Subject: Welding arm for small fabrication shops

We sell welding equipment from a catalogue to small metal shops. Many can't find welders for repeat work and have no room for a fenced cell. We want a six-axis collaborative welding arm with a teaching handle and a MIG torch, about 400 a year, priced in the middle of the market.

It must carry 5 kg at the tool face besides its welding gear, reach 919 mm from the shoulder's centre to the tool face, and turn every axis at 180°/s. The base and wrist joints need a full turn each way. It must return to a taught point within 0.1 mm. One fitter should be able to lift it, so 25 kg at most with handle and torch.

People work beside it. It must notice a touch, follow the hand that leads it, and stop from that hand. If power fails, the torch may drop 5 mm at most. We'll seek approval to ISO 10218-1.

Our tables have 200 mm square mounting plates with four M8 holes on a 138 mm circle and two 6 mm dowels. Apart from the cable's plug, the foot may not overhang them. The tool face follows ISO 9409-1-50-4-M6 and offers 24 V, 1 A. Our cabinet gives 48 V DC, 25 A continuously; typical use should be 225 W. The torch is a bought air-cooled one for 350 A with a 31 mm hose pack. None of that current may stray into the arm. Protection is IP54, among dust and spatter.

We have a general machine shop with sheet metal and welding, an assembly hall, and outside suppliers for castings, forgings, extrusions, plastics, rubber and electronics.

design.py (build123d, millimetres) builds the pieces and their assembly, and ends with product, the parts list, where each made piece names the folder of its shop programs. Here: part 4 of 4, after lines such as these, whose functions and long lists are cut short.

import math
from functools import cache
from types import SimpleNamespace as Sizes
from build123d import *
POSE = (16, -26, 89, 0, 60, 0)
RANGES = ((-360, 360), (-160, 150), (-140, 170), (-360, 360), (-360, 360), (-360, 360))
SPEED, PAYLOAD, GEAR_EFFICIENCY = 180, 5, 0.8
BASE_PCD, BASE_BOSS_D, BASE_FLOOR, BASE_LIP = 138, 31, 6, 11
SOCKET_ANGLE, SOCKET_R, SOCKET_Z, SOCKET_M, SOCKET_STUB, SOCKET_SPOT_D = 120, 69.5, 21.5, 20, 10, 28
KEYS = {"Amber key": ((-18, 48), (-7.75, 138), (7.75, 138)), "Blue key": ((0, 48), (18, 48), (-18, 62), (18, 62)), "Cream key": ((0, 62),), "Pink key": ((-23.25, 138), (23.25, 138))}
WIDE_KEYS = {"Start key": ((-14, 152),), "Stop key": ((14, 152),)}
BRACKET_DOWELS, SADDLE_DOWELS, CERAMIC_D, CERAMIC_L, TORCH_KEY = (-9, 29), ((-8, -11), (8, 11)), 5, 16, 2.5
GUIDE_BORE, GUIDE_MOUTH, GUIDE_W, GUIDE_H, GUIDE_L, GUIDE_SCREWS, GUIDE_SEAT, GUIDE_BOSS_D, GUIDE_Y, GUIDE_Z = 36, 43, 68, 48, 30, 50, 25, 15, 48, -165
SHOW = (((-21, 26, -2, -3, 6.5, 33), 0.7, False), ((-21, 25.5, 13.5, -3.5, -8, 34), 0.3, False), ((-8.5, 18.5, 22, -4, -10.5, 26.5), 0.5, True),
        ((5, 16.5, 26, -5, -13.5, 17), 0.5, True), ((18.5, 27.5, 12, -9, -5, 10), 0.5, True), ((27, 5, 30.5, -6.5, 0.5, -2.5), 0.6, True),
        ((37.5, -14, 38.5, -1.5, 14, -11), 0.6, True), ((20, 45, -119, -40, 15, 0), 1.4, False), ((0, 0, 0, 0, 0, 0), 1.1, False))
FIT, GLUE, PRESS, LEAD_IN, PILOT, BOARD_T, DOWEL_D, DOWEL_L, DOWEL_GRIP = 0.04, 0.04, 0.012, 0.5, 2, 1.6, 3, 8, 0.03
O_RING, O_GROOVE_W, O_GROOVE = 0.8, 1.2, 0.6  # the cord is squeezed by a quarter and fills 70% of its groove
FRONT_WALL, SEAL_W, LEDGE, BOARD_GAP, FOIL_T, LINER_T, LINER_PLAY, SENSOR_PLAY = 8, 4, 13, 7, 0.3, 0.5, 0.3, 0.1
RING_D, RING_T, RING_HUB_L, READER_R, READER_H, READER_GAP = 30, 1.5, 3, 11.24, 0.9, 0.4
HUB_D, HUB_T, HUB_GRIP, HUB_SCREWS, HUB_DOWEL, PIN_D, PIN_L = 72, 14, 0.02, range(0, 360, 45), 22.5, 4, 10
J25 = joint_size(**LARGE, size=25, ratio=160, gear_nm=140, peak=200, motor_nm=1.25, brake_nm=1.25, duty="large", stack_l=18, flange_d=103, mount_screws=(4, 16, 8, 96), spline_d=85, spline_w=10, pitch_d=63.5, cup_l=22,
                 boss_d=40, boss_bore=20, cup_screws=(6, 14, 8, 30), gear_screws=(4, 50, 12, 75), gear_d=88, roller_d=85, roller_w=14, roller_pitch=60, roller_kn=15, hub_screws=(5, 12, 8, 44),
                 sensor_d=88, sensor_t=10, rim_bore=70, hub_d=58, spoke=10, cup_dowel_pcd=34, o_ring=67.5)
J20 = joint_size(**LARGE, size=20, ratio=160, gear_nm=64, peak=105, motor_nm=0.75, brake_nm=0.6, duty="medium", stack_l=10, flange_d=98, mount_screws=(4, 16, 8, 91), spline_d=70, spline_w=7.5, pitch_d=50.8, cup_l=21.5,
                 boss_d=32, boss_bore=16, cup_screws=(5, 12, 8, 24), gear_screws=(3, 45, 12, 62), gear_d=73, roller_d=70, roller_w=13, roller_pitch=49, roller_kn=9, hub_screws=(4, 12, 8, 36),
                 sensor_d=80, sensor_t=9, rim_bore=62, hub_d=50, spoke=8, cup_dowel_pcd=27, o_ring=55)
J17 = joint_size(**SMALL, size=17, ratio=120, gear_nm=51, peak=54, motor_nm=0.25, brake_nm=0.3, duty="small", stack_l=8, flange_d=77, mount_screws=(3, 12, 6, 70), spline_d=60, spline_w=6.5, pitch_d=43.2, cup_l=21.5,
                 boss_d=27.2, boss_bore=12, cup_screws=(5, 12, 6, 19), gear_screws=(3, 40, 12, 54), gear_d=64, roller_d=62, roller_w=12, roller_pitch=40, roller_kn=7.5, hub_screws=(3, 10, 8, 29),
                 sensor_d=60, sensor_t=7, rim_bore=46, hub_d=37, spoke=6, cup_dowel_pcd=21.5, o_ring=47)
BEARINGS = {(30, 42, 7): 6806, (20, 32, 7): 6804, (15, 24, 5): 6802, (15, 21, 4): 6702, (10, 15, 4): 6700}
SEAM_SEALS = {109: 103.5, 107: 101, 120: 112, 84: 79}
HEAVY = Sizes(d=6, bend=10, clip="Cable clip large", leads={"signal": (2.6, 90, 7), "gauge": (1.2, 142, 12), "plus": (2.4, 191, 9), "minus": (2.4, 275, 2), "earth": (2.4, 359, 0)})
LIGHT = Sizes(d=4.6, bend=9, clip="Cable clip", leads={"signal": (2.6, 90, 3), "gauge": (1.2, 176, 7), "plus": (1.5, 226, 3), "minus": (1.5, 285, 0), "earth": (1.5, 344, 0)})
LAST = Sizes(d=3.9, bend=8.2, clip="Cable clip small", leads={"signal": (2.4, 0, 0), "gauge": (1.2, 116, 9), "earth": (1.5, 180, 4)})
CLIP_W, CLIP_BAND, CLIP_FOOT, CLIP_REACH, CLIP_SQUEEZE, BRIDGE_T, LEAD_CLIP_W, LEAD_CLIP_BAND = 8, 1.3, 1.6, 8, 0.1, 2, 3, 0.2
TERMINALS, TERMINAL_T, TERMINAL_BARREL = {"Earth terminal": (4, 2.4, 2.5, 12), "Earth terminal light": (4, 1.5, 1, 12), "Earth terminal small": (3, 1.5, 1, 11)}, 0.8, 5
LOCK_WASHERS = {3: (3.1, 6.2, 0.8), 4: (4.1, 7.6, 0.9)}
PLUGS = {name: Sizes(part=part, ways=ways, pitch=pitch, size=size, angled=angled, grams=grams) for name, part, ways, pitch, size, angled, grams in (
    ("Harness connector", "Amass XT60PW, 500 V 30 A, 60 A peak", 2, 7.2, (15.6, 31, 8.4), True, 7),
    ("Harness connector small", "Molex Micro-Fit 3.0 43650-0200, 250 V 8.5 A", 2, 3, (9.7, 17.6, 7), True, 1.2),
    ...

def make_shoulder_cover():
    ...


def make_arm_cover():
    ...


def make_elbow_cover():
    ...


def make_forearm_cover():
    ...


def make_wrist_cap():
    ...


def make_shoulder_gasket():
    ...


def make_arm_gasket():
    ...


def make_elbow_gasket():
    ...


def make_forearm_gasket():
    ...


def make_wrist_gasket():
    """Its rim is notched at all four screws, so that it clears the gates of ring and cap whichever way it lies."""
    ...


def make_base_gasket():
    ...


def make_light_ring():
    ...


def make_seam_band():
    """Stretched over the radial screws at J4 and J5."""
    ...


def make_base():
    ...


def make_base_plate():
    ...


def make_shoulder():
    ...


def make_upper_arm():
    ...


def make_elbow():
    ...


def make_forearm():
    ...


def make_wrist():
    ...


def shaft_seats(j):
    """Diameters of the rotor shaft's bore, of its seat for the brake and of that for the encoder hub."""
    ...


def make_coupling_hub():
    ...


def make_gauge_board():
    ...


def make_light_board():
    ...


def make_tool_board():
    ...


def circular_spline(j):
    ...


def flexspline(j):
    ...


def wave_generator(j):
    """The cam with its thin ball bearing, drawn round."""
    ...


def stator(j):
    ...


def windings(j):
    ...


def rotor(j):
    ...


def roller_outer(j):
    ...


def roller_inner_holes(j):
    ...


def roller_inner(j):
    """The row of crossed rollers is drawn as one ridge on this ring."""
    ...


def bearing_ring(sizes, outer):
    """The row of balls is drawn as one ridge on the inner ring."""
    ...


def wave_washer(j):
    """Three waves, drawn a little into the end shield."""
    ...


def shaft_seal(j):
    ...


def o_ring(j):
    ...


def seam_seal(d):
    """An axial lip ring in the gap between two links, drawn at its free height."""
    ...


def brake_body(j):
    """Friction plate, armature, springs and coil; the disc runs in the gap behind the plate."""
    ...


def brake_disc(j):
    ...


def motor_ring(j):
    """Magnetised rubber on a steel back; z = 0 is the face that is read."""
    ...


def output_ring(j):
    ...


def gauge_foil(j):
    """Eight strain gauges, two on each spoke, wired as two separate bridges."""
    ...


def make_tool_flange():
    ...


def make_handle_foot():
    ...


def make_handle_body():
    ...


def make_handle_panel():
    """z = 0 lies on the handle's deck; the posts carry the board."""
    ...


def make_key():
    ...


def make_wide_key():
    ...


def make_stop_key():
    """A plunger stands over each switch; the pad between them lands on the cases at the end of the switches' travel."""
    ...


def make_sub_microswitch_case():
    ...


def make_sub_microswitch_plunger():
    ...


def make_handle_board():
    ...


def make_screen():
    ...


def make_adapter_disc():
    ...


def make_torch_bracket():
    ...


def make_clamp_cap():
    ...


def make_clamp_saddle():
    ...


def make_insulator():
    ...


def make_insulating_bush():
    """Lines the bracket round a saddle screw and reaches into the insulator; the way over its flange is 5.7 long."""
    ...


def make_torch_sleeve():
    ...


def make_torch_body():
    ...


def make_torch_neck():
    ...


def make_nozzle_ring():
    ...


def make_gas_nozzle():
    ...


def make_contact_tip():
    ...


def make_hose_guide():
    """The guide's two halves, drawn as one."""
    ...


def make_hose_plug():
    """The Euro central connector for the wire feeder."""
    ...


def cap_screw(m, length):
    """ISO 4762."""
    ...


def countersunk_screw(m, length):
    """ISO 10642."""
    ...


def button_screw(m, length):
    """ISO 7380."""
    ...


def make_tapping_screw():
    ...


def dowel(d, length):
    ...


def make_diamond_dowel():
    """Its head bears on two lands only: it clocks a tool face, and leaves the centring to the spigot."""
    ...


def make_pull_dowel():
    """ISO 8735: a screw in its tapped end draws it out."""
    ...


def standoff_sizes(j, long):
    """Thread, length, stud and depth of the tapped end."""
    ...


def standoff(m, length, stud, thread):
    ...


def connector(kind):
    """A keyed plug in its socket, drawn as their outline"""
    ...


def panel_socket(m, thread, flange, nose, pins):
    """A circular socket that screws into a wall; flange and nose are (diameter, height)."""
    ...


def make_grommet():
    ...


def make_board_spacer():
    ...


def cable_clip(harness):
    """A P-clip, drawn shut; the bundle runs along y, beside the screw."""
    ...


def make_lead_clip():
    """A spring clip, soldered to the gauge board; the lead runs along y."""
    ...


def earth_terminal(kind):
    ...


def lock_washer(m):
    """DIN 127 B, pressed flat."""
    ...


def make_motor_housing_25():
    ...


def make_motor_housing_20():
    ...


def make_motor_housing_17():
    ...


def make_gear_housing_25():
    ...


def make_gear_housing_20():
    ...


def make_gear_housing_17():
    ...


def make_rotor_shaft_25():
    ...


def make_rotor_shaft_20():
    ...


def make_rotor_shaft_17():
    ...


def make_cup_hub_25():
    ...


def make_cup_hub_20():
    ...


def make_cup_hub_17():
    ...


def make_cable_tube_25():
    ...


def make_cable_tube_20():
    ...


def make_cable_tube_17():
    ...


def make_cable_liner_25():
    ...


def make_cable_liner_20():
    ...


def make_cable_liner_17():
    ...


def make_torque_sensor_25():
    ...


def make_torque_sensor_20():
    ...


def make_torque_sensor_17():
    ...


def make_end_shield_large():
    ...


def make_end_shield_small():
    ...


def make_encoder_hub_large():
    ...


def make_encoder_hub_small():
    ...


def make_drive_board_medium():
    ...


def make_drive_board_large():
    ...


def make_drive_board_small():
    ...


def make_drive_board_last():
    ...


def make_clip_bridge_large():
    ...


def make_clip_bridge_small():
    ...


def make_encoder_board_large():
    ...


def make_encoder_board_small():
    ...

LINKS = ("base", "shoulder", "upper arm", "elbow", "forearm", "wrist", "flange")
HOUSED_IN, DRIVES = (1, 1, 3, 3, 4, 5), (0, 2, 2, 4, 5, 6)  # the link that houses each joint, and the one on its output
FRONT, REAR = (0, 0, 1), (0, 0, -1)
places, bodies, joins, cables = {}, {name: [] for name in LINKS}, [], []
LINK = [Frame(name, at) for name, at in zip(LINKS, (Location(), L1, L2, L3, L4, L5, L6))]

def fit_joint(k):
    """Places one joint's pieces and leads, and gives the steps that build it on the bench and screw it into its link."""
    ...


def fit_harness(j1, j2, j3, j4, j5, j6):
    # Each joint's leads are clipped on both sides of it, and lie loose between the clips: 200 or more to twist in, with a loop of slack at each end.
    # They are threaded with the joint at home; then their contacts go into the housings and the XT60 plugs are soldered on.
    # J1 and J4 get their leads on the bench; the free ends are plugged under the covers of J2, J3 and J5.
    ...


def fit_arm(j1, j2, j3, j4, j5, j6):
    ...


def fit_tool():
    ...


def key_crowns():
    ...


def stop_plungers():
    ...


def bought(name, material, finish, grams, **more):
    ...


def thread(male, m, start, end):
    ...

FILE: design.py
def list_pieces():
    made = lambda names, material, finish, folder=None: {n: {"folder": folder or n.lower().replace(" ", "_"), "material": material, "finish": finish} for n in names}
    sizes, kinds = (lambda *names: [f"{n} {s}" for n in names for s in (25, 20, 17)]), (lambda *names: [f"{n} {k}" for n in names for k in ("large", "small")])
    gun, switch = "MIG robot torch 350 A, air cooled, 45 degree neck, with hose pack", "subminiature microswitch 12.8 x 6.5 x 5.8, 1 A 125 V, PCB"
    pieces = {**made(["Base", "Shoulder", "Upper arm", "Elbow", "Forearm", "Wrist", "Handle body"], "aluminium A356", "white paint"),
              **made(["Shoulder cover", "Arm cover", "Elbow cover", "Forearm cover", "Wrist cap"], "PC-ABS V0", "white plastic"),
              **made([f"{n} gasket" for n in ("Shoulder", "Arm", "Elbow", "Forearm")], "foam", "light grey rubber"),
              **made(["Base gasket", "Wrist gasket"], "silicone", "light grey rubber"), **made(sizes("Cable liner"), "PA6", "white plastic"),
              **made(["Light ring"], "PC", "#6f9cc4 plastic"), **made(["Handle panel"], "PC-ABS V0", "#66676c plastic"),
              **made(["Blue band"], "TPU", "#2f7fd0 plastic", "seam_band"), **made(["White band"], "TPU", "white plastic", "seam_band"),
              **made(sizes("Motor housing", "Gear housing") + kinds("End shield") + ["Coupling hub"], "aluminium 6061-T6", "aluminium"),
              **made(["Adapter disc", "Torch bracket"], "aluminium 6061-T6", "#b9b6ad anodised aluminium"), **made(["Clamp saddle", "Clamp cap"], "aluminium 6061-T6", "#f1efe6 paint"),
              **made(["Tool flange", "Handle foot"], "aluminium 6061-T6", "#8e8f92 anodised aluminium"), **made(["Base plate"], "aluminium 5052-H32", "aluminium"),
              **made(sizes("Torque sensor"), "aluminium 7075-T6", "aluminium"), **made(sizes("Rotor shaft", "Cup hub") + kinds("Encoder hub"), "alloy steel 42CrMo4", "steel"),
              **made(sizes("Cable tube") + kinds("Clip bridge"), "stainless steel 304", "stainless steel"), **made(["Insulator"], "phenolic laminate", "#b8a888 plastic"),
              **made(kinds("Drive board", "Encoder board") + ["Drive board medium", "Drive board last", "Gauge board", "Light board", "Tool board", "Handle board"], "FR4", "green plastic"),
              "Torch sleeve": bought(gun, "aluminium", "#f1efe6 paint", 90), "Torch body": bought(gun, "PA6-GF30 on brass", "black plastic", 480),
              "Torch neck": bought(gun, "copper", "#f1efe0 paint", 200), "Nozzle ring": bought(gun, "bakelite", "#f28a12 plastic", 5),
              "Gas nozzle": bought(gun, "copper", "nickel", 75), "Contact tip": bought(gun, "copper", "copper", 18),
              "Hose plug": bought("Euro central connector of the hose pack", "PA6-GF30 on brass", "black plastic", 180),
              "Hose guide": bought(f"split sliding guide for a robot's hose pack, bell-mouthed bore {GUIDE_BORE}, {GUIDE_W} x {GUIDE_H} x {GUIDE_L}", "PP", "black plastic", 42),
              "Screen": bought("TFT display module 2.8 inch with cover glass, SPI, 3.3 V 0.3 W", "glass", "black plastic", 28),
              "Base socket": bought("circular hybrid socket M23 with thread M20 x 1.5, 63 V 30 A, 2 power, earth and 9 signal contacts, IP67", "brass", "nickel", 50, threads=[thread(True, SOCKET_M, (0, 0, 0), (0, 0, -SOCKET_STUB))]),
              "Tool socket": bought("circular flush socket M8 x 1, 8 contacts, 30 V 1.5 A, IP67", "brass", "nickel", 4, threads=[thread(True, 8, (0, 0, 0), (0, 0, -8))]),
              "Grommet": bought("slit plug grommet for a hole of 9, cable 2.5", "rubber EPDM", "black rubber", 1.4),
              "Stop switch": bought(switch, "pbt", "black plastic", 0.45), "Stop switch plunger": bought(switch, "pbt", "red plastic", 0.01),
              "Lead clip": bought("surface-mount cable clip for a lead of 1 to 1.5", "phosphor bronze", "tin", 0.05),
              "Cup dowel": bought("hardened dowel pin 3 m6 x 8, steel, ISO 8734", "hardened steel, 60 HRC", "ground steel", 0.44),
              "Pull dowel": bought("dowel pin with M3 pulling thread 5 m6 x 10, ISO 8735", "hardened steel, 60 HRC", "ground steel", 1.2),
              "Insulating bush": bought("insulating shoulder bush M5, 7.8 x 13.7, flange 15 x 3", "PPS-GF40", "black plastic", 1.4),
              "Ceramic dowel": bought("zirconia locating pin 5 x 16, ground", "ceramic", "white plastic", 1.9),
              "Board spacer": bought("self-adhesive spacer 2.2 x 5 x 1.5", "PA6", "white plastic", 0.03), "Dowel 4x10": {"bought": "ISO2338 4x10"},
              "Dowel 3x8": {"bought": "ISO2338 3x8"}, "Tapping screw": {"bought": "TAPPING 2.2x6.5"},
              "Dowel 6x12": bought("diamond locating pin 6 x 12, shank m6, head g6", "hardened steel, 60 HRC", "ground steel", 2.2)}
    for name, colour in zip([*KEYS, *WIDE_KEYS], ("#e8b000", "#45b4e6", "#f3e6a0", "#e08cc8", "#22b422", "#d03028")):
        pieces |= made([name], "silicone", colour + " plastic", {"Start key": "wide_key", "Stop key": "stop_key"}.get(name, "key"))
    for name, p in PLUGS.items():
        colour = "yellow" if "Amass" in p.part else "#e8e0c8" if p.pitch < 1.26 else "black"
        pieces[name] = bought(f"board socket with plug, {p.ways} contacts at {p.pitch}, {p.part}", "PA6", colour + " plastic", p.grams)
    pieces |= {h.clip: bought(f"nylon cable clamp for a bundle of {h.d}, {CLIP_W} wide, M3", "PA6", "black plastic", 0.4) for h in (HEAVY, LIGHT, LAST)}
    pieces |= {name: bought(f"crimp cable lug DIN 46234 for an M{m} screw, to {mm2} mm2", "copper, tinned", "tin", round(m * lead / 14, 1)) for name, (m, lead, mm2, _) in TERMINALS.items()}
    pieces |= {f"Lock washer M{m}": bought(f"spring lock washer M{m}, DIN 127 B, {hole} x {d} x {thick}", "zinc steel", "zinc steel", m / 20) for m, (hole, d, thick) in LOCK_WASHERS.items()}
    for start, standard in (("Screw ", "ISO4762"), ("Countersunk screw ", "ISO10642"), ("Button screw ", "ISO7380")):
        pieces |= {name: {"bought": f"{standard} {name.split()[-1]}"} for name in places if name.startswith(start)}
    pieces |= {f"Bearing {n} {ring}": {"bought": f"BEARING {n}"} for n in (6804, 6802) for ring in ("outer", "inner")}
    pieces |= {f"Bearing 6806 {ring}": bought("thin section bearing 30 x 42 x 7, radial, 2.9 kN", "bearing steel", "steel", g) for ring, g in (("outer", 16), ("inner", 10))}
    for (d, outside, width), grams in ((J25.tube_bearing, (2, 1.4)), (J17.tube_bearing, (1.2, 0.8))):
        number = BEARINGS[d, outside, width]
        pieces |= {f"Bearing {number} {ring}": bought(f"ball bearing {number}-2RS, {d} x {outside} x {width}, two contact seals", "bearing steel", "steel", g) for ring, g in zip(("outer", "inner"), grams)}
    pieces |= {f"Seam seal {d}": bought(f"axial lip seal {inside} x {d} x 1, self-adhesive", "rubber NBR", "light grey rubber", 1) for d, inside in SEAM_SEALS.items()}
    for j, gear, motor, roller in ((J25, (180, 55, 180), (161, 110, 112), (250, 280)), (J20, (100, 37, 74), (89, 103, 72), (168, 172)), (J17, (62, 28, 50), (40, 43, 33), (135, 108))):
        reducer = f"strain wave reducer, high-torque cup set {j.size} with hollow cam, {j.ratio} to 1, {j.gear_nm} N m average torque"
        frameless = f"frameless torque motor {j.stator_d} x {j.stack_l}, bore {j.rotor_bore}, {j.motor_nm} N m, wound for {j.rpm} rpm at 48 V"
        crossed = f"sealed crossed roller output bearing {j.boss_bore} x {j.roller_d} x {j.roller_w + 1}, static {j.roller_kn} kN"
        threads = [thread(False, h.tap, p.position, (p * Pos(0, 0, -h.thread)).position) for h in roller_inner_holes(j) for p in h.places]
        pieces |= {f"{n} {j.size}": bought(reducer, "alloy steel", "steel", g) for n, g in zip(("Circular spline", "Flexspline", "Wave generator"), gear)}
        pieces |= {f"{n} {j.size}": bought(frameless, m, f, g) for n, m, f, g in zip(("Stator", "Windings", "Rotor"), ("laminated silicon steel", "copper, potted", "steel with neodymium magnets"), ("steel", "copper", "nickel"), motor)}
        pieces |= {f"Crossed roller outer {j.size}": bought(crossed, "bearing steel", "ground steel", roller[0]), f"Crossed roller inner {j.size}": bought(crossed, "bearing steel", "ground steel", roller[1], threads=threads),
                   f"Gauge foil {j.size}": bought(f"two strain gauge full bridges 1 kOhm on polyimide foil, for a {j.sensor_d} sensor", "polyimide", "#c8781e plastic", 0.3),
                   f"O-ring {j.size}": {"bought": f"ORING {j.o_ring}x{O_RING}", "material": "rubber NBR"}}
    for j, grams in ((J25, (215, 25)), (J20, (215, 25)), (J17, (70, 10))):
        name = f"thin spring-applied brake {j.brake_nm} N m, 24 V, hollow hub {shaft_seats(j)[1]}, {j.brake_d} x {j.brake_l}"
        pieces |= {f"Brake {j.duty}": bought(name, "mild steel S235", "zinc steel", grams[0]), f"Brake disc {j.duty}": bought(name, "steel hub, lined disc", "blackened steel", grams[1])}
    for j, compound in ((J25, "FKM"), (J17, "NBR")):  # the lips run at 7.5 and 3.8 m/s, on hardened and ground tracks
        pieces[f"Shaft seal {j.kind}"] = bought(f"rotary shaft seal {j.front_bearing[0]} x {j.seal_d} x {SEAL_W}, {compound.lower()}", "rubber " + compound, "black rubber", 2)
        d, hole, sheet, _, newtons = j.washer
        pieces[f"Wave washer {j.kind}"] = bought(f"wave spring washer {d} x {hole} x {sheet}, {newtons} N", "spring steel", "bright steel", round(0.0062 * (d * d - hole * hole) * sheet, 1), flexible=True)
        pieces |= {f"{n} encoder ring {j.kind}": bought(f"magnetic nonius encoder ring {RING_D} x {hole:g}, axial, 32 and 31 pole pairs, pole 1.28, absolute 19 bit with iC-MU", "steel", "blackened steel", 5)
                   for n, hole in (("Motor", shaft_seats(j)[0]), ("Output", j.tube_end))}
        for piece, long in (("Long", True), ("Short", False)):
            m, length, stud, depth = standoff_sizes(j, long)
            pieces[f"{piece} standoff {j.kind}"] = bought(f"male-female hexagon standoff M{m} x {length:g} + {stud:g}, brass", "brass", "brass", round(0.03 * m * m * length, 1),
                                                          threads=[thread(True, m, (0, 0, 0), (0, 0, -stud)), thread(False, m, (0, 0, length), (0, 0, length - depth))])
    return pieces


def copies(piece, shape):
    return [place * shape for place in places[piece]]


if __name__ == "__main__":
    fitted = [fit_joint(k) for k in range(6)]
    order = fit_arm(*fitted) + fit_tool()
    fit_harness(*fitted)
    assembly = Compound(children=[
        *copies("Base", make_base()),  # Base
        *copies("Base plate", make_base_plate()),  # Base plate
        *copies("Shoulder", make_shoulder()),  # Shoulder
        *copies("Shoulder cover", make_shoulder_cover()),  # Shoulder cover
        *copies("Upper arm", make_upper_arm()),  # Upper arm
        *copies("Arm cover", make_arm_cover()),  # Arm cover
        *copies("Elbow", make_elbow()),  # Elbow
        *copies("Elbow cover", make_elbow_cover()),  # Elbow cover
        *copies("Forearm", make_forearm()),  # Forearm
        *copies("Forearm cover", make_forearm_cover()),  # Forearm cover
        *copies("Wrist", make_wrist()),  # Wrist
        *copies("Base gasket", make_base_gasket()),  # Base gasket
        *copies("Shoulder gasket", make_shoulder_gasket()),  # Shoulder gasket
        *copies("Arm gasket", make_arm_gasket()),  # Arm gasket
        *copies("Elbow gasket", make_elbow_gasket()),  # Elbow gasket
        *copies("Forearm gasket", make_forearm_gasket()),  # Forearm gasket
        *copies("Wrist gasket", make_wrist_gasket()),  # Wrist gasket
        *copies("Light ring", make_light_ring()),  # Light ring
        *copies("Light board", make_light_board()),  # Light board
        *copies("Wrist cap", make_wrist_cap()),  # Wrist cap
        *copies("Coupling hub", make_coupling_hub()),  # Coupling hub
        *copies("Tool flange", make_tool_flange()),  # Tool flange
        *copies("Tool board", make_tool_board()),  # Tool board
        *copies("Gauge board", make_gauge_board()),  # Gauge board
        *copies("Blue band", make_seam_band()),  # Blue band
        *copies("White band", make_seam_band()),  # White band
        *copies("Handle foot", make_handle_foot()),  # Handle foot
        *copies("Handle body", make_handle_body()),  # Handle body
        *copies("Handle panel", make_handle_panel()),  # Handle panel
        *copies("Handle board", make_handle_board()),  # Handle board
        *copies("Screen", make_screen()),  # Screen
        *copies("Amber key", make_key()),  # Amber key
        *copies("Blue key", make_key()),  # Blue key
        *copies("Cream key", make_key()),  # Cream key
        *copies("Pink key", make_key()),  # Pink key
        *copies("Start key", make_wide_key()),  # Start key
        *copies("Stop key", make_stop_key()),  # Stop key
        *copies("Stop switch", make_sub_microswitch_case()),  # Stop switch
        *copies("Stop switch plunger", make_sub_microswitch_plunger()),  # Stop switch plunger
        *copies("Adapter disc", make_adapter_disc()),  # Adapter disc
        *copies("Torch bracket", make_torch_bracket()),  # Torch bracket
        *copies("Insulator", make_insulator()),  # Insulator
        *copies("Insulating bush", make_insulating_bush()),  # Insulating bush
        *copies("Clamp saddle", make_clamp_saddle()),  # Clamp saddle
        *copies("Clamp cap", make_clamp_cap()),  # Clamp cap
        *copies("Torch sleeve", make_torch_sleeve()),  # Torch sleeve
        *copies("Torch body", make_torch_body()),  # Torch body
        *copies("Torch neck", make_torch_neck()),  # Torch neck
        *copies("Nozzle ring", make_nozzle_ring()),  # Nozzle ring
        *copies("Gas nozzle", make_gas_nozzle()),  # Gas nozzle
        *copies("Contact tip", make_contact_tip()),  # Contact tip
        *copies("Hose guide", make_hose_guide()),  # Hose guide
        *copies("Hose plug", make_hose_plug()),  # Hose plug
        *copies("Motor housing 25", make_motor_housing_25()),  # Motor housing 25
        *copies("Gear housing 25", make_gear_housing_25()),  # Gear housing 25
        *copies("Rotor shaft 25", make_rotor_shaft_25()),  # Rotor shaft 25
        *copies("Cup hub 25", make_cup_hub_25()),  # Cup hub 25
        *copies("Cable tube 25", make_cable_tube_25()),  # Cable tube 25
        *copies("Cable liner 25", make_cable_liner_25()),  # Cable liner 25
        *copies("Torque sensor 25", make_torque_sensor_25()),  # Torque sensor 25
        *copies("Circular spline 25", circular_spline(J25)),  # Circular spline 25
        *copies("Flexspline 25", flexspline(J25)),  # Flexspline 25
        *copies("Wave generator 25", wave_generator(J25)),  # Wave generator 25
        *copies("Stator 25", stator(J25)),  # Stator 25
        *copies("Windings 25", windings(J25)),  # Windings 25
        *copies("Rotor 25", rotor(J25)),  # Rotor 25
        *copies("Crossed roller outer 25", roller_outer(J25)),  # Crossed roller outer 25
        *copies("Crossed roller inner 25", roller_inner(J25)),  # Crossed roller inner 25
        *copies("Gauge foil 25", gauge_foil(J25)),  # Gauge foil 25
        *copies("O-ring 25", o_ring(J25)),  # O-ring 25
        *copies("Motor housing 20", make_motor_housing_20()),  # Motor housing 20
        *copies("Gear housing 20", make_gear_housing_20()),  # Gear housing 20
        *copies("Rotor shaft 20", make_rotor_shaft_20()),  # Rotor shaft 20
        *copies("Cup hub 20", make_cup_hub_20()),  # Cup hub 20
        *copies("Cable tube 20", make_cable_tube_20()),  # Cable tube 20
        *copies("Cable liner 20", make_cable_liner_20()),  # Cable liner 20
        *copies("Torque sensor 20", make_torque_sensor_20()),  # Torque sensor 20
        *copies("Circular spline 20", circular_spline(J20)),  # Circular spline 20
        *copies("Flexspline 20", flexspline(J20)),  # Flexspline 20
        *copies("Wave generator 20", wave_generator(J20)),  # Wave generator 20
        *copies("Stator 20", stator(J20)),  # Stator 20
        *copies("Windings 20", windings(J20)),  # Windings 20
        *copies("Rotor 20", rotor(J20)),  # Rotor 20
        *copies("Crossed roller outer 20", roller_outer(J20)),  # Crossed roller outer 20
        *copies("Crossed roller inner 20", roller_inner(J20)),  # Crossed roller inner 20
        *copies("Gauge foil 20", gauge_foil(J20)),  # Gauge foil 20
        *copies("O-ring 20", o_ring(J20)),  # O-ring 20
        *copies("Motor housing 17", make_motor_housing_17()),  # Motor housing 17
        *copies("Gear housing 17", make_gear_housing_17()),  # Gear housing 17
        *copies("Rotor shaft 17", make_rotor_shaft_17()),  # Rotor shaft 17
        *copies("Cup hub 17", make_cup_hub_17()),  # Cup hub 17
        *copies("Cable tube 17", make_cable_tube_17()),  # Cable tube 17
        *copies("Cable liner 17", make_cable_liner_17()),  # Cable liner 17
        *copies("Torque sensor 17", make_torque_sensor_17()),  # Torque sensor 17
        *copies("Circular spline 17", circular_spline(J17)),  # Circular spline 17
        *copies("Flexspline 17", flexspline(J17)),  # Flexspline 17
        *copies("Wave generator 17", wave_generator(J17)),  # Wave generator 17
        *copies("Stator 17", stator(J17)),  # Stator 17
        *copies("Windings 17", windings(J17)),  # Windings 17
        *copies("Rotor 17", rotor(J17)),  # Rotor 17
        *copies("Crossed roller outer 17", roller_outer(J17)),  # Crossed roller outer 17
        *copies("Crossed roller inner 17", roller_inner(J17)),  # Crossed roller inner 17
        *copies("Gauge foil 17", gauge_foil(J17)),  # Gauge foil 17
        *copies("O-ring 17", o_ring(J17)),  # O-ring 17
        *copies("End shield large", make_end_shield_large()),  # End shield large
        *copies("Drive board large", make_drive_board_large()),  # Drive board large
        *copies("Encoder board large", make_encoder_board_large()),  # Encoder board large
        *copies("Brake large", brake_body(J25)),  # Brake large
        *copies("Brake disc large", brake_disc(J25)),  # Brake disc large
        *copies("Brake medium", brake_body(J20)),  # Brake medium
        *copies("Brake disc medium", brake_disc(J20)),  # Brake disc medium
        *copies("Drive board medium", make_drive_board_medium()),  # Drive board medium
        *copies("Encoder hub large", make_encoder_hub_large()),  # Encoder hub large
        *copies("Wave washer large", wave_washer(J25)),  # Wave washer large
        *copies("Shaft seal large", shaft_seal(J25)),  # Shaft seal large
        *copies("Motor encoder ring large", motor_ring(J25)),  # Motor encoder ring large
        *copies("Output encoder ring large", output_ring(J25)),  # Output encoder ring large
        *copies("Long standoff large", standoff(*standoff_sizes(J25, True))),  # Long standoff large
        *copies("Short standoff large", standoff(*standoff_sizes(J25, False))),  # Short standoff large
        *copies("End shield small", make_end_shield_small()),  # End shield small
        *copies("Drive board small", make_drive_board_small()),  # Drive board small
        *copies("Drive board last", make_drive_board_last()),  # Drive board last
        *copies("Encoder board small", make_encoder_board_small()),  # Encoder board small
        *copies("Brake small", brake_body(J17)),  # Brake small
        *copies("Brake disc small", brake_disc(J17)),  # Brake disc small
        *copies("Encoder hub small", make_encoder_hub_small()),  # Encoder hub small
        *copies("Wave washer small", wave_washer(J17)),  # Wave washer small
        *copies("Shaft seal small", shaft_seal(J17)),  # Shaft seal small
        *copies("Motor encoder ring small", motor_ring(J17)),  # Motor encoder ring small
        *copies("Output encoder ring small", output_ring(J17)),  # Output encoder ring small
        *copies("Long standoff small", standoff(*standoff_sizes(J17, True))),  # Long standoff small
        *copies("Short standoff small", standoff(*standoff_sizes(J17, False))),  # Short standoff small
        *copies("Bearing 6806 outer", bearing_ring(J25.front_bearing, True)),  # Bearing 6806 outer
        *copies("Bearing 6806 inner", bearing_ring(J25.front_bearing, False)),  # Bearing 6806 inner
        *copies("Bearing 6804 outer", bearing_ring(J25.rear_bearing, True)),  # Bearing 6804 outer
        *copies("Bearing 6804 inner", bearing_ring(J25.rear_bearing, False)),  # Bearing 6804 inner
        *copies("Bearing 6802 outer", bearing_ring(J17.rear_bearing, True)),  # Bearing 6802 outer
        *copies("Bearing 6802 inner", bearing_ring(J17.rear_bearing, False)),  # Bearing 6802 inner
        *copies("Bearing 6702 outer", bearing_ring(J25.tube_bearing, True)),  # Bearing 6702 outer
        *copies("Bearing 6702 inner", bearing_ring(J25.tube_bearing, False)),  # Bearing 6702 inner
        *copies("Bearing 6700 outer", bearing_ring(J17.tube_bearing, True)),  # Bearing 6700 outer
        *copies("Bearing 6700 inner", bearing_ring(J17.tube_bearing, False)),  # Bearing 6700 inner
        *copies("Seam seal 109", seam_seal(109)),  # Seam seal 109
        *copies("Seam seal 107", seam_seal(107)),  # Seam seal 107
        *copies("Seam seal 120", seam_seal(120)),  # Seam seal 120
        *copies("Seam seal 84", seam_seal(84)),  # Seam seal 84
        *copies("Harness connector", connector("Harness connector")),  # Harness connector
        *copies("Motor connector", connector("Motor connector")),  # Motor connector
        *copies("Signal connector", connector("Signal connector")),  # Signal connector
        *copies("Harness connector small", connector("Harness connector small")),  # Harness connector small
        *copies("Tool connector", connector("Tool connector")),  # Tool connector
        *copies("Tool connector angled", connector("Tool connector angled")),  # Tool connector angled
        *copies("Port connector", connector("Port connector")),  # Port connector
        *copies("Gauge connector", connector("Gauge connector")),  # Gauge connector
        *copies("Gauge connector angled", connector("Gauge connector angled")),  # Gauge connector angled
        *copies("Two-way connector", connector("Two-way connector")),  # Two-way connector
        *copies("Board link", connector("Board link")),  # Board link
        *copies("Base socket", panel_socket(SOCKET_M, SOCKET_STUB, (25, 7), (23, 18), 12)),  # Base socket
        *copies("Tool socket", panel_socket(8, 8, (10, 2), (8.5, 3), 8)),  # Tool socket
        *copies("Grommet", make_grommet()),  # Grommet
        *copies("Clip bridge large", make_clip_bridge_large()),  # Clip bridge large
        *copies("Clip bridge small", make_clip_bridge_small()),  # Clip bridge small
        *copies("Cable clip large", cable_clip(HEAVY)),  # Cable clip large
        *copies("Cable clip", cable_clip(LIGHT)),  # Cable clip
        *copies("Cable clip small", cable_clip(LAST)),  # Cable clip small
        *copies("Lead clip", make_lead_clip()),  # Lead clip
        *copies("Earth terminal", earth_terminal("Earth terminal")),  # Earth terminal
        *copies("Earth terminal light", earth_terminal("Earth terminal light")),  # Earth terminal light
        *copies("Earth terminal small", earth_terminal("Earth terminal small")),  # Earth terminal small
        *copies("Lock washer M3", lock_washer(3)),  # Lock washer M3
        *copies("Lock washer M4", lock_washer(4)),  # Lock washer M4
        *copies("Cup dowel", dowel(DOWEL_D, DOWEL_L)),  # Cup dowel
        *copies("Pull dowel", make_pull_dowel()),  # Pull dowel
        *copies("Dowel 3x8", dowel(DOWEL_D, DOWEL_L)),  # Dowel 3x8
        *copies("Dowel 4x10", dowel(PIN_D, PIN_L)),  # Dowel 4x10
        *copies("Ceramic dowel", dowel(CERAMIC_D, CERAMIC_L)),  # Ceramic dowel
        *copies("Board spacer", make_board_spacer()),  # Board spacer
        *copies("Dowel 6x12", make_diamond_dowel()),  # Dowel 6x12
        *copies("Screw M2x5", cap_screw(2, 5)),  # Screw M2x5
        *copies("Screw M2x6", cap_screw(2, 6)),  # Screw M2x6
        *copies("Screw M2x8", cap_screw(2, 8)),  # Screw M2x8
        *copies("Screw M2x12", cap_screw(2, 12)),  # Screw M2x12
        *copies("Screw M2.5x5", cap_screw(2.5, 5)),  # Screw M2.5x5
        *copies("Screw M3x10", cap_screw(3, 10)),  # Screw M3x10
        *copies("Screw M3x12", cap_screw(3, 12)),  # Screw M3x12
        *copies("Screw M3x16", cap_screw(3, 16)),  # Screw M3x16
        *copies("Screw M3x20", cap_screw(3, 20)),  # Screw M3x20
        *copies("Screw M3x40", cap_screw(3, 40)),  # Screw M3x40
        *copies("Screw M3x45", cap_screw(3, 45)),  # Screw M3x45
        *copies("Screw M4x8", cap_screw(4, 8)),  # Screw M4x8
        *copies("Screw M4x12", cap_screw(4, 12)),  # Screw M4x12
        *copies("Screw M4x14", cap_screw(4, 14)),  # Screw M4x14
        *copies("Screw M4x16", cap_screw(4, 16)),  # Screw M4x16
        *copies("Screw M4x20", cap_screw(4, 20)),  # Screw M4x20
        *copies("Screw M4x50", cap_screw(4, 50)),  # Screw M4x50
        *copies("Screw M5x12", cap_screw(5, 12)),  # Screw M5x12
        *copies("Screw M5x16", cap_screw(5, 16)),  # Screw M5x16
        *copies("Screw M6x14", cap_screw(6, 14)),  # Screw M6x14
        *copies("Screw M6x16", cap_screw(6, 16)),  # Screw M6x16
        *copies("Screw M6x35", cap_screw(6, 35)),  # Screw M6x35
        *copies("Countersunk screw M4x16", countersunk_screw(4, 16)),  # Countersunk screw M4x16
        *copies("Countersunk screw M4x12", countersunk_screw(4, 12)),  # Countersunk screw M4x12
        *copies("Button screw M3x6", button_screw(3, 6)),  # Button screw M3x6
        *copies("Button screw M3x8", button_screw(3, 8)),  # Button screw M3x8

        *copies("Button screw M5x25", button_screw(5, 25)),  # Button screw M5x25
        *copies("Tapping screw", make_tapping_screw()),  # Tapping screw
    ])

    axes = [link.way(axis) for link, axis in zip(LINK[1:], (FRONT, (1, 0, 0), (1, 0, 0), FRONT, (1, 0, 0), FRONT))]
    product = {
        "name": "Collaborative welding arm, 5 kg, 919 mm",
        "yearly": 400,
        "pieces": list_pieces(),
        "bodies": bodies,
        # Metal seats are glued with retaining compound. The joints' screws are class 12.9 with thread lock, and those of the covers a nylon patch; neither lock is listed
        "joins": joins,
        "joints": [{"name": f.name, "type": "hinge", "on": LINKS[k], "moves": LINKS[k + 1], "at": f.host.point((0, 0, f.j.cup_z + f.j.roller_w / 2)), "axis": axes[k],
                    "range": [end - POSE[k] for end in RANGES[k]]} for k, f in enumerate(fitted)]
                  + [{"name": f.name + " rotor", "type": "hinge", "on": f.host.body, "moves": f.name + " rotor", "at": f.host.point((0, 0, f.j.stack_z)),
                      "axis": [v if HOUSED_IN[k] == k else -v for v in axes[k]]} for k, f in enumerate(fitted)] + stop_plungers(),
        "followers": [{"joint": f"stop plunger {k}", "between": [f"Stop switch plunger-{k}", "stop key 1"], "toward": -1} for k in (1, 2)],
        "couples": [{"follows": f.name + " rotor", "drive": f.name, "ratio": -f.j.ratio, "between": f.gear, "unit": True} for f in fitted],
        "drives": [{"joint": f.name, "by": f.motor, "rated": f.j.rated, "peak": f.j.peak, "speed": SPEED, "brake": True} for f in fitted],
        "limbs": key_crowns(),
        "tools": [{"on": "Tool flange-1", "at": LINK[6].point(), "payload_kg": PAYLOAD}],
        # Rails: 48 V from the cabinet at the base socket, 5 A in use, 25 A for good and 55 A for a second; the cabinet holds its 25 A slow fuse and its braking resistor.
        #   Two safe 24 V lines from the cabinet's stop circuit: A, 1.6 A on two wires, is the only source of the brake coils and, through 12 V, of the gate drivers; B takes 20 mA.
        #   On each drive board A passes two switches in series: the controller holds the first shut, line B and the monitor together the second. Each processor reads a safe line and what follows the other's switch,
        #   and the controller the 12 V and the coil too; each switch is pulsed open in turn before the brakes are released, and one that stays shut trips the other.
        #   When a line or a switch drops, the bridges go dead, and each coil empties into a 36 V clamp: the brakes bite within 20 ms, in which the torch falls 2 mm at most.
        #   Each drive board steps 48 V down to 5 V, 0.4 A, and makes 3.3 V, 0.15 A from that; the tool board makes 24 V, 1 A; the handle board makes 3.3 V, 0.2 A.
        # Stop key: the normally closed contacts of two microswitches, each in a potential-free loop of two wires - grey lead - tool board - signal lead - the cabinet's stop circuit,
        #   which pulses the loops in turn, so that a short to 0 V, to a rail or between them reads as a stop. Emergency stop and enabling switch are on the pendant.
        # Harness: red and black 48 V leads, base socket - J1 - J2 - J3 in 2.5 mm2, and behind an 8 A fuse on J3's board J4 - J5 - J6 in 0.75 mm2; beside them the grey signal lead
        #   (twisted bus pair, safe line A twice, safe line B, four stop wires). Behind a 1 A fuse on J6's board, one grey lead takes 48 V, the bus and the stop wires to the tool board.
        #   The bus ends there; a short grey lead takes 24 V, the bus and the stop wires on to the handle.
        # Earth: a green and yellow lead, as thick as the 48 V leads beside it, runs from the socket to a screw on each link and on the flange; no bearing lies in its way.
        # In each joint: motor - orange three-core lead - MOSFET bridge (12.5 A, 18 A peak at J1 and J2; 8.5 A, 14 A at J3; 3.4 A, 8 A at J4 to J6); brake - red lead - safe 24 V and two low-side switches;
        #   both encoder rings - nonius readers on the encoder board - board link - the motor's to the controller and the output's to the monitor, which compare angle and speed through the gear's ratio;
        #   two strain gauge bridges - gauge board - blue lead through the cable tube - one to each processor. Both read the phase currents.
        # Light board - red lead - 5 V low-side switch on J6's drive board. Tool socket - grey lead - tool board. Screen - flat tail - handle board, which carries the keys' switches.
        # The black hose pack brings wire, gas and 350 A from the feeder to the torch, outside the arm.
        "cables": cables,
        "order": order,
        "show": [{"light": True, "seconds": 0.2}] + [{"move": {f.name: angle for f, angle in zip(fitted, angles)}, "seconds": seconds, "steady": steady} for angles, seconds, steady in SHOW]
                + [{"move": {stop_key["name"]: angle}, "seconds": 0.1} for stop_key in key_crowns()[-1:] for angle in stop_key["range"][::-1]],
        "carries": [{"on": ["Tool flange-1"], "newtons": round(9.81 * PAYLOAD)}],
        "stands": False,
        "mounted": ["Base-1"],
        "spec": {"grams": 16500 + 2400, "volts": 48, "watts": 225, "ip": 54, "mates": [["Tool flange-1", "PCD 50"], ["Base-1", f"PCD {BASE_PCD}"]]},
    }
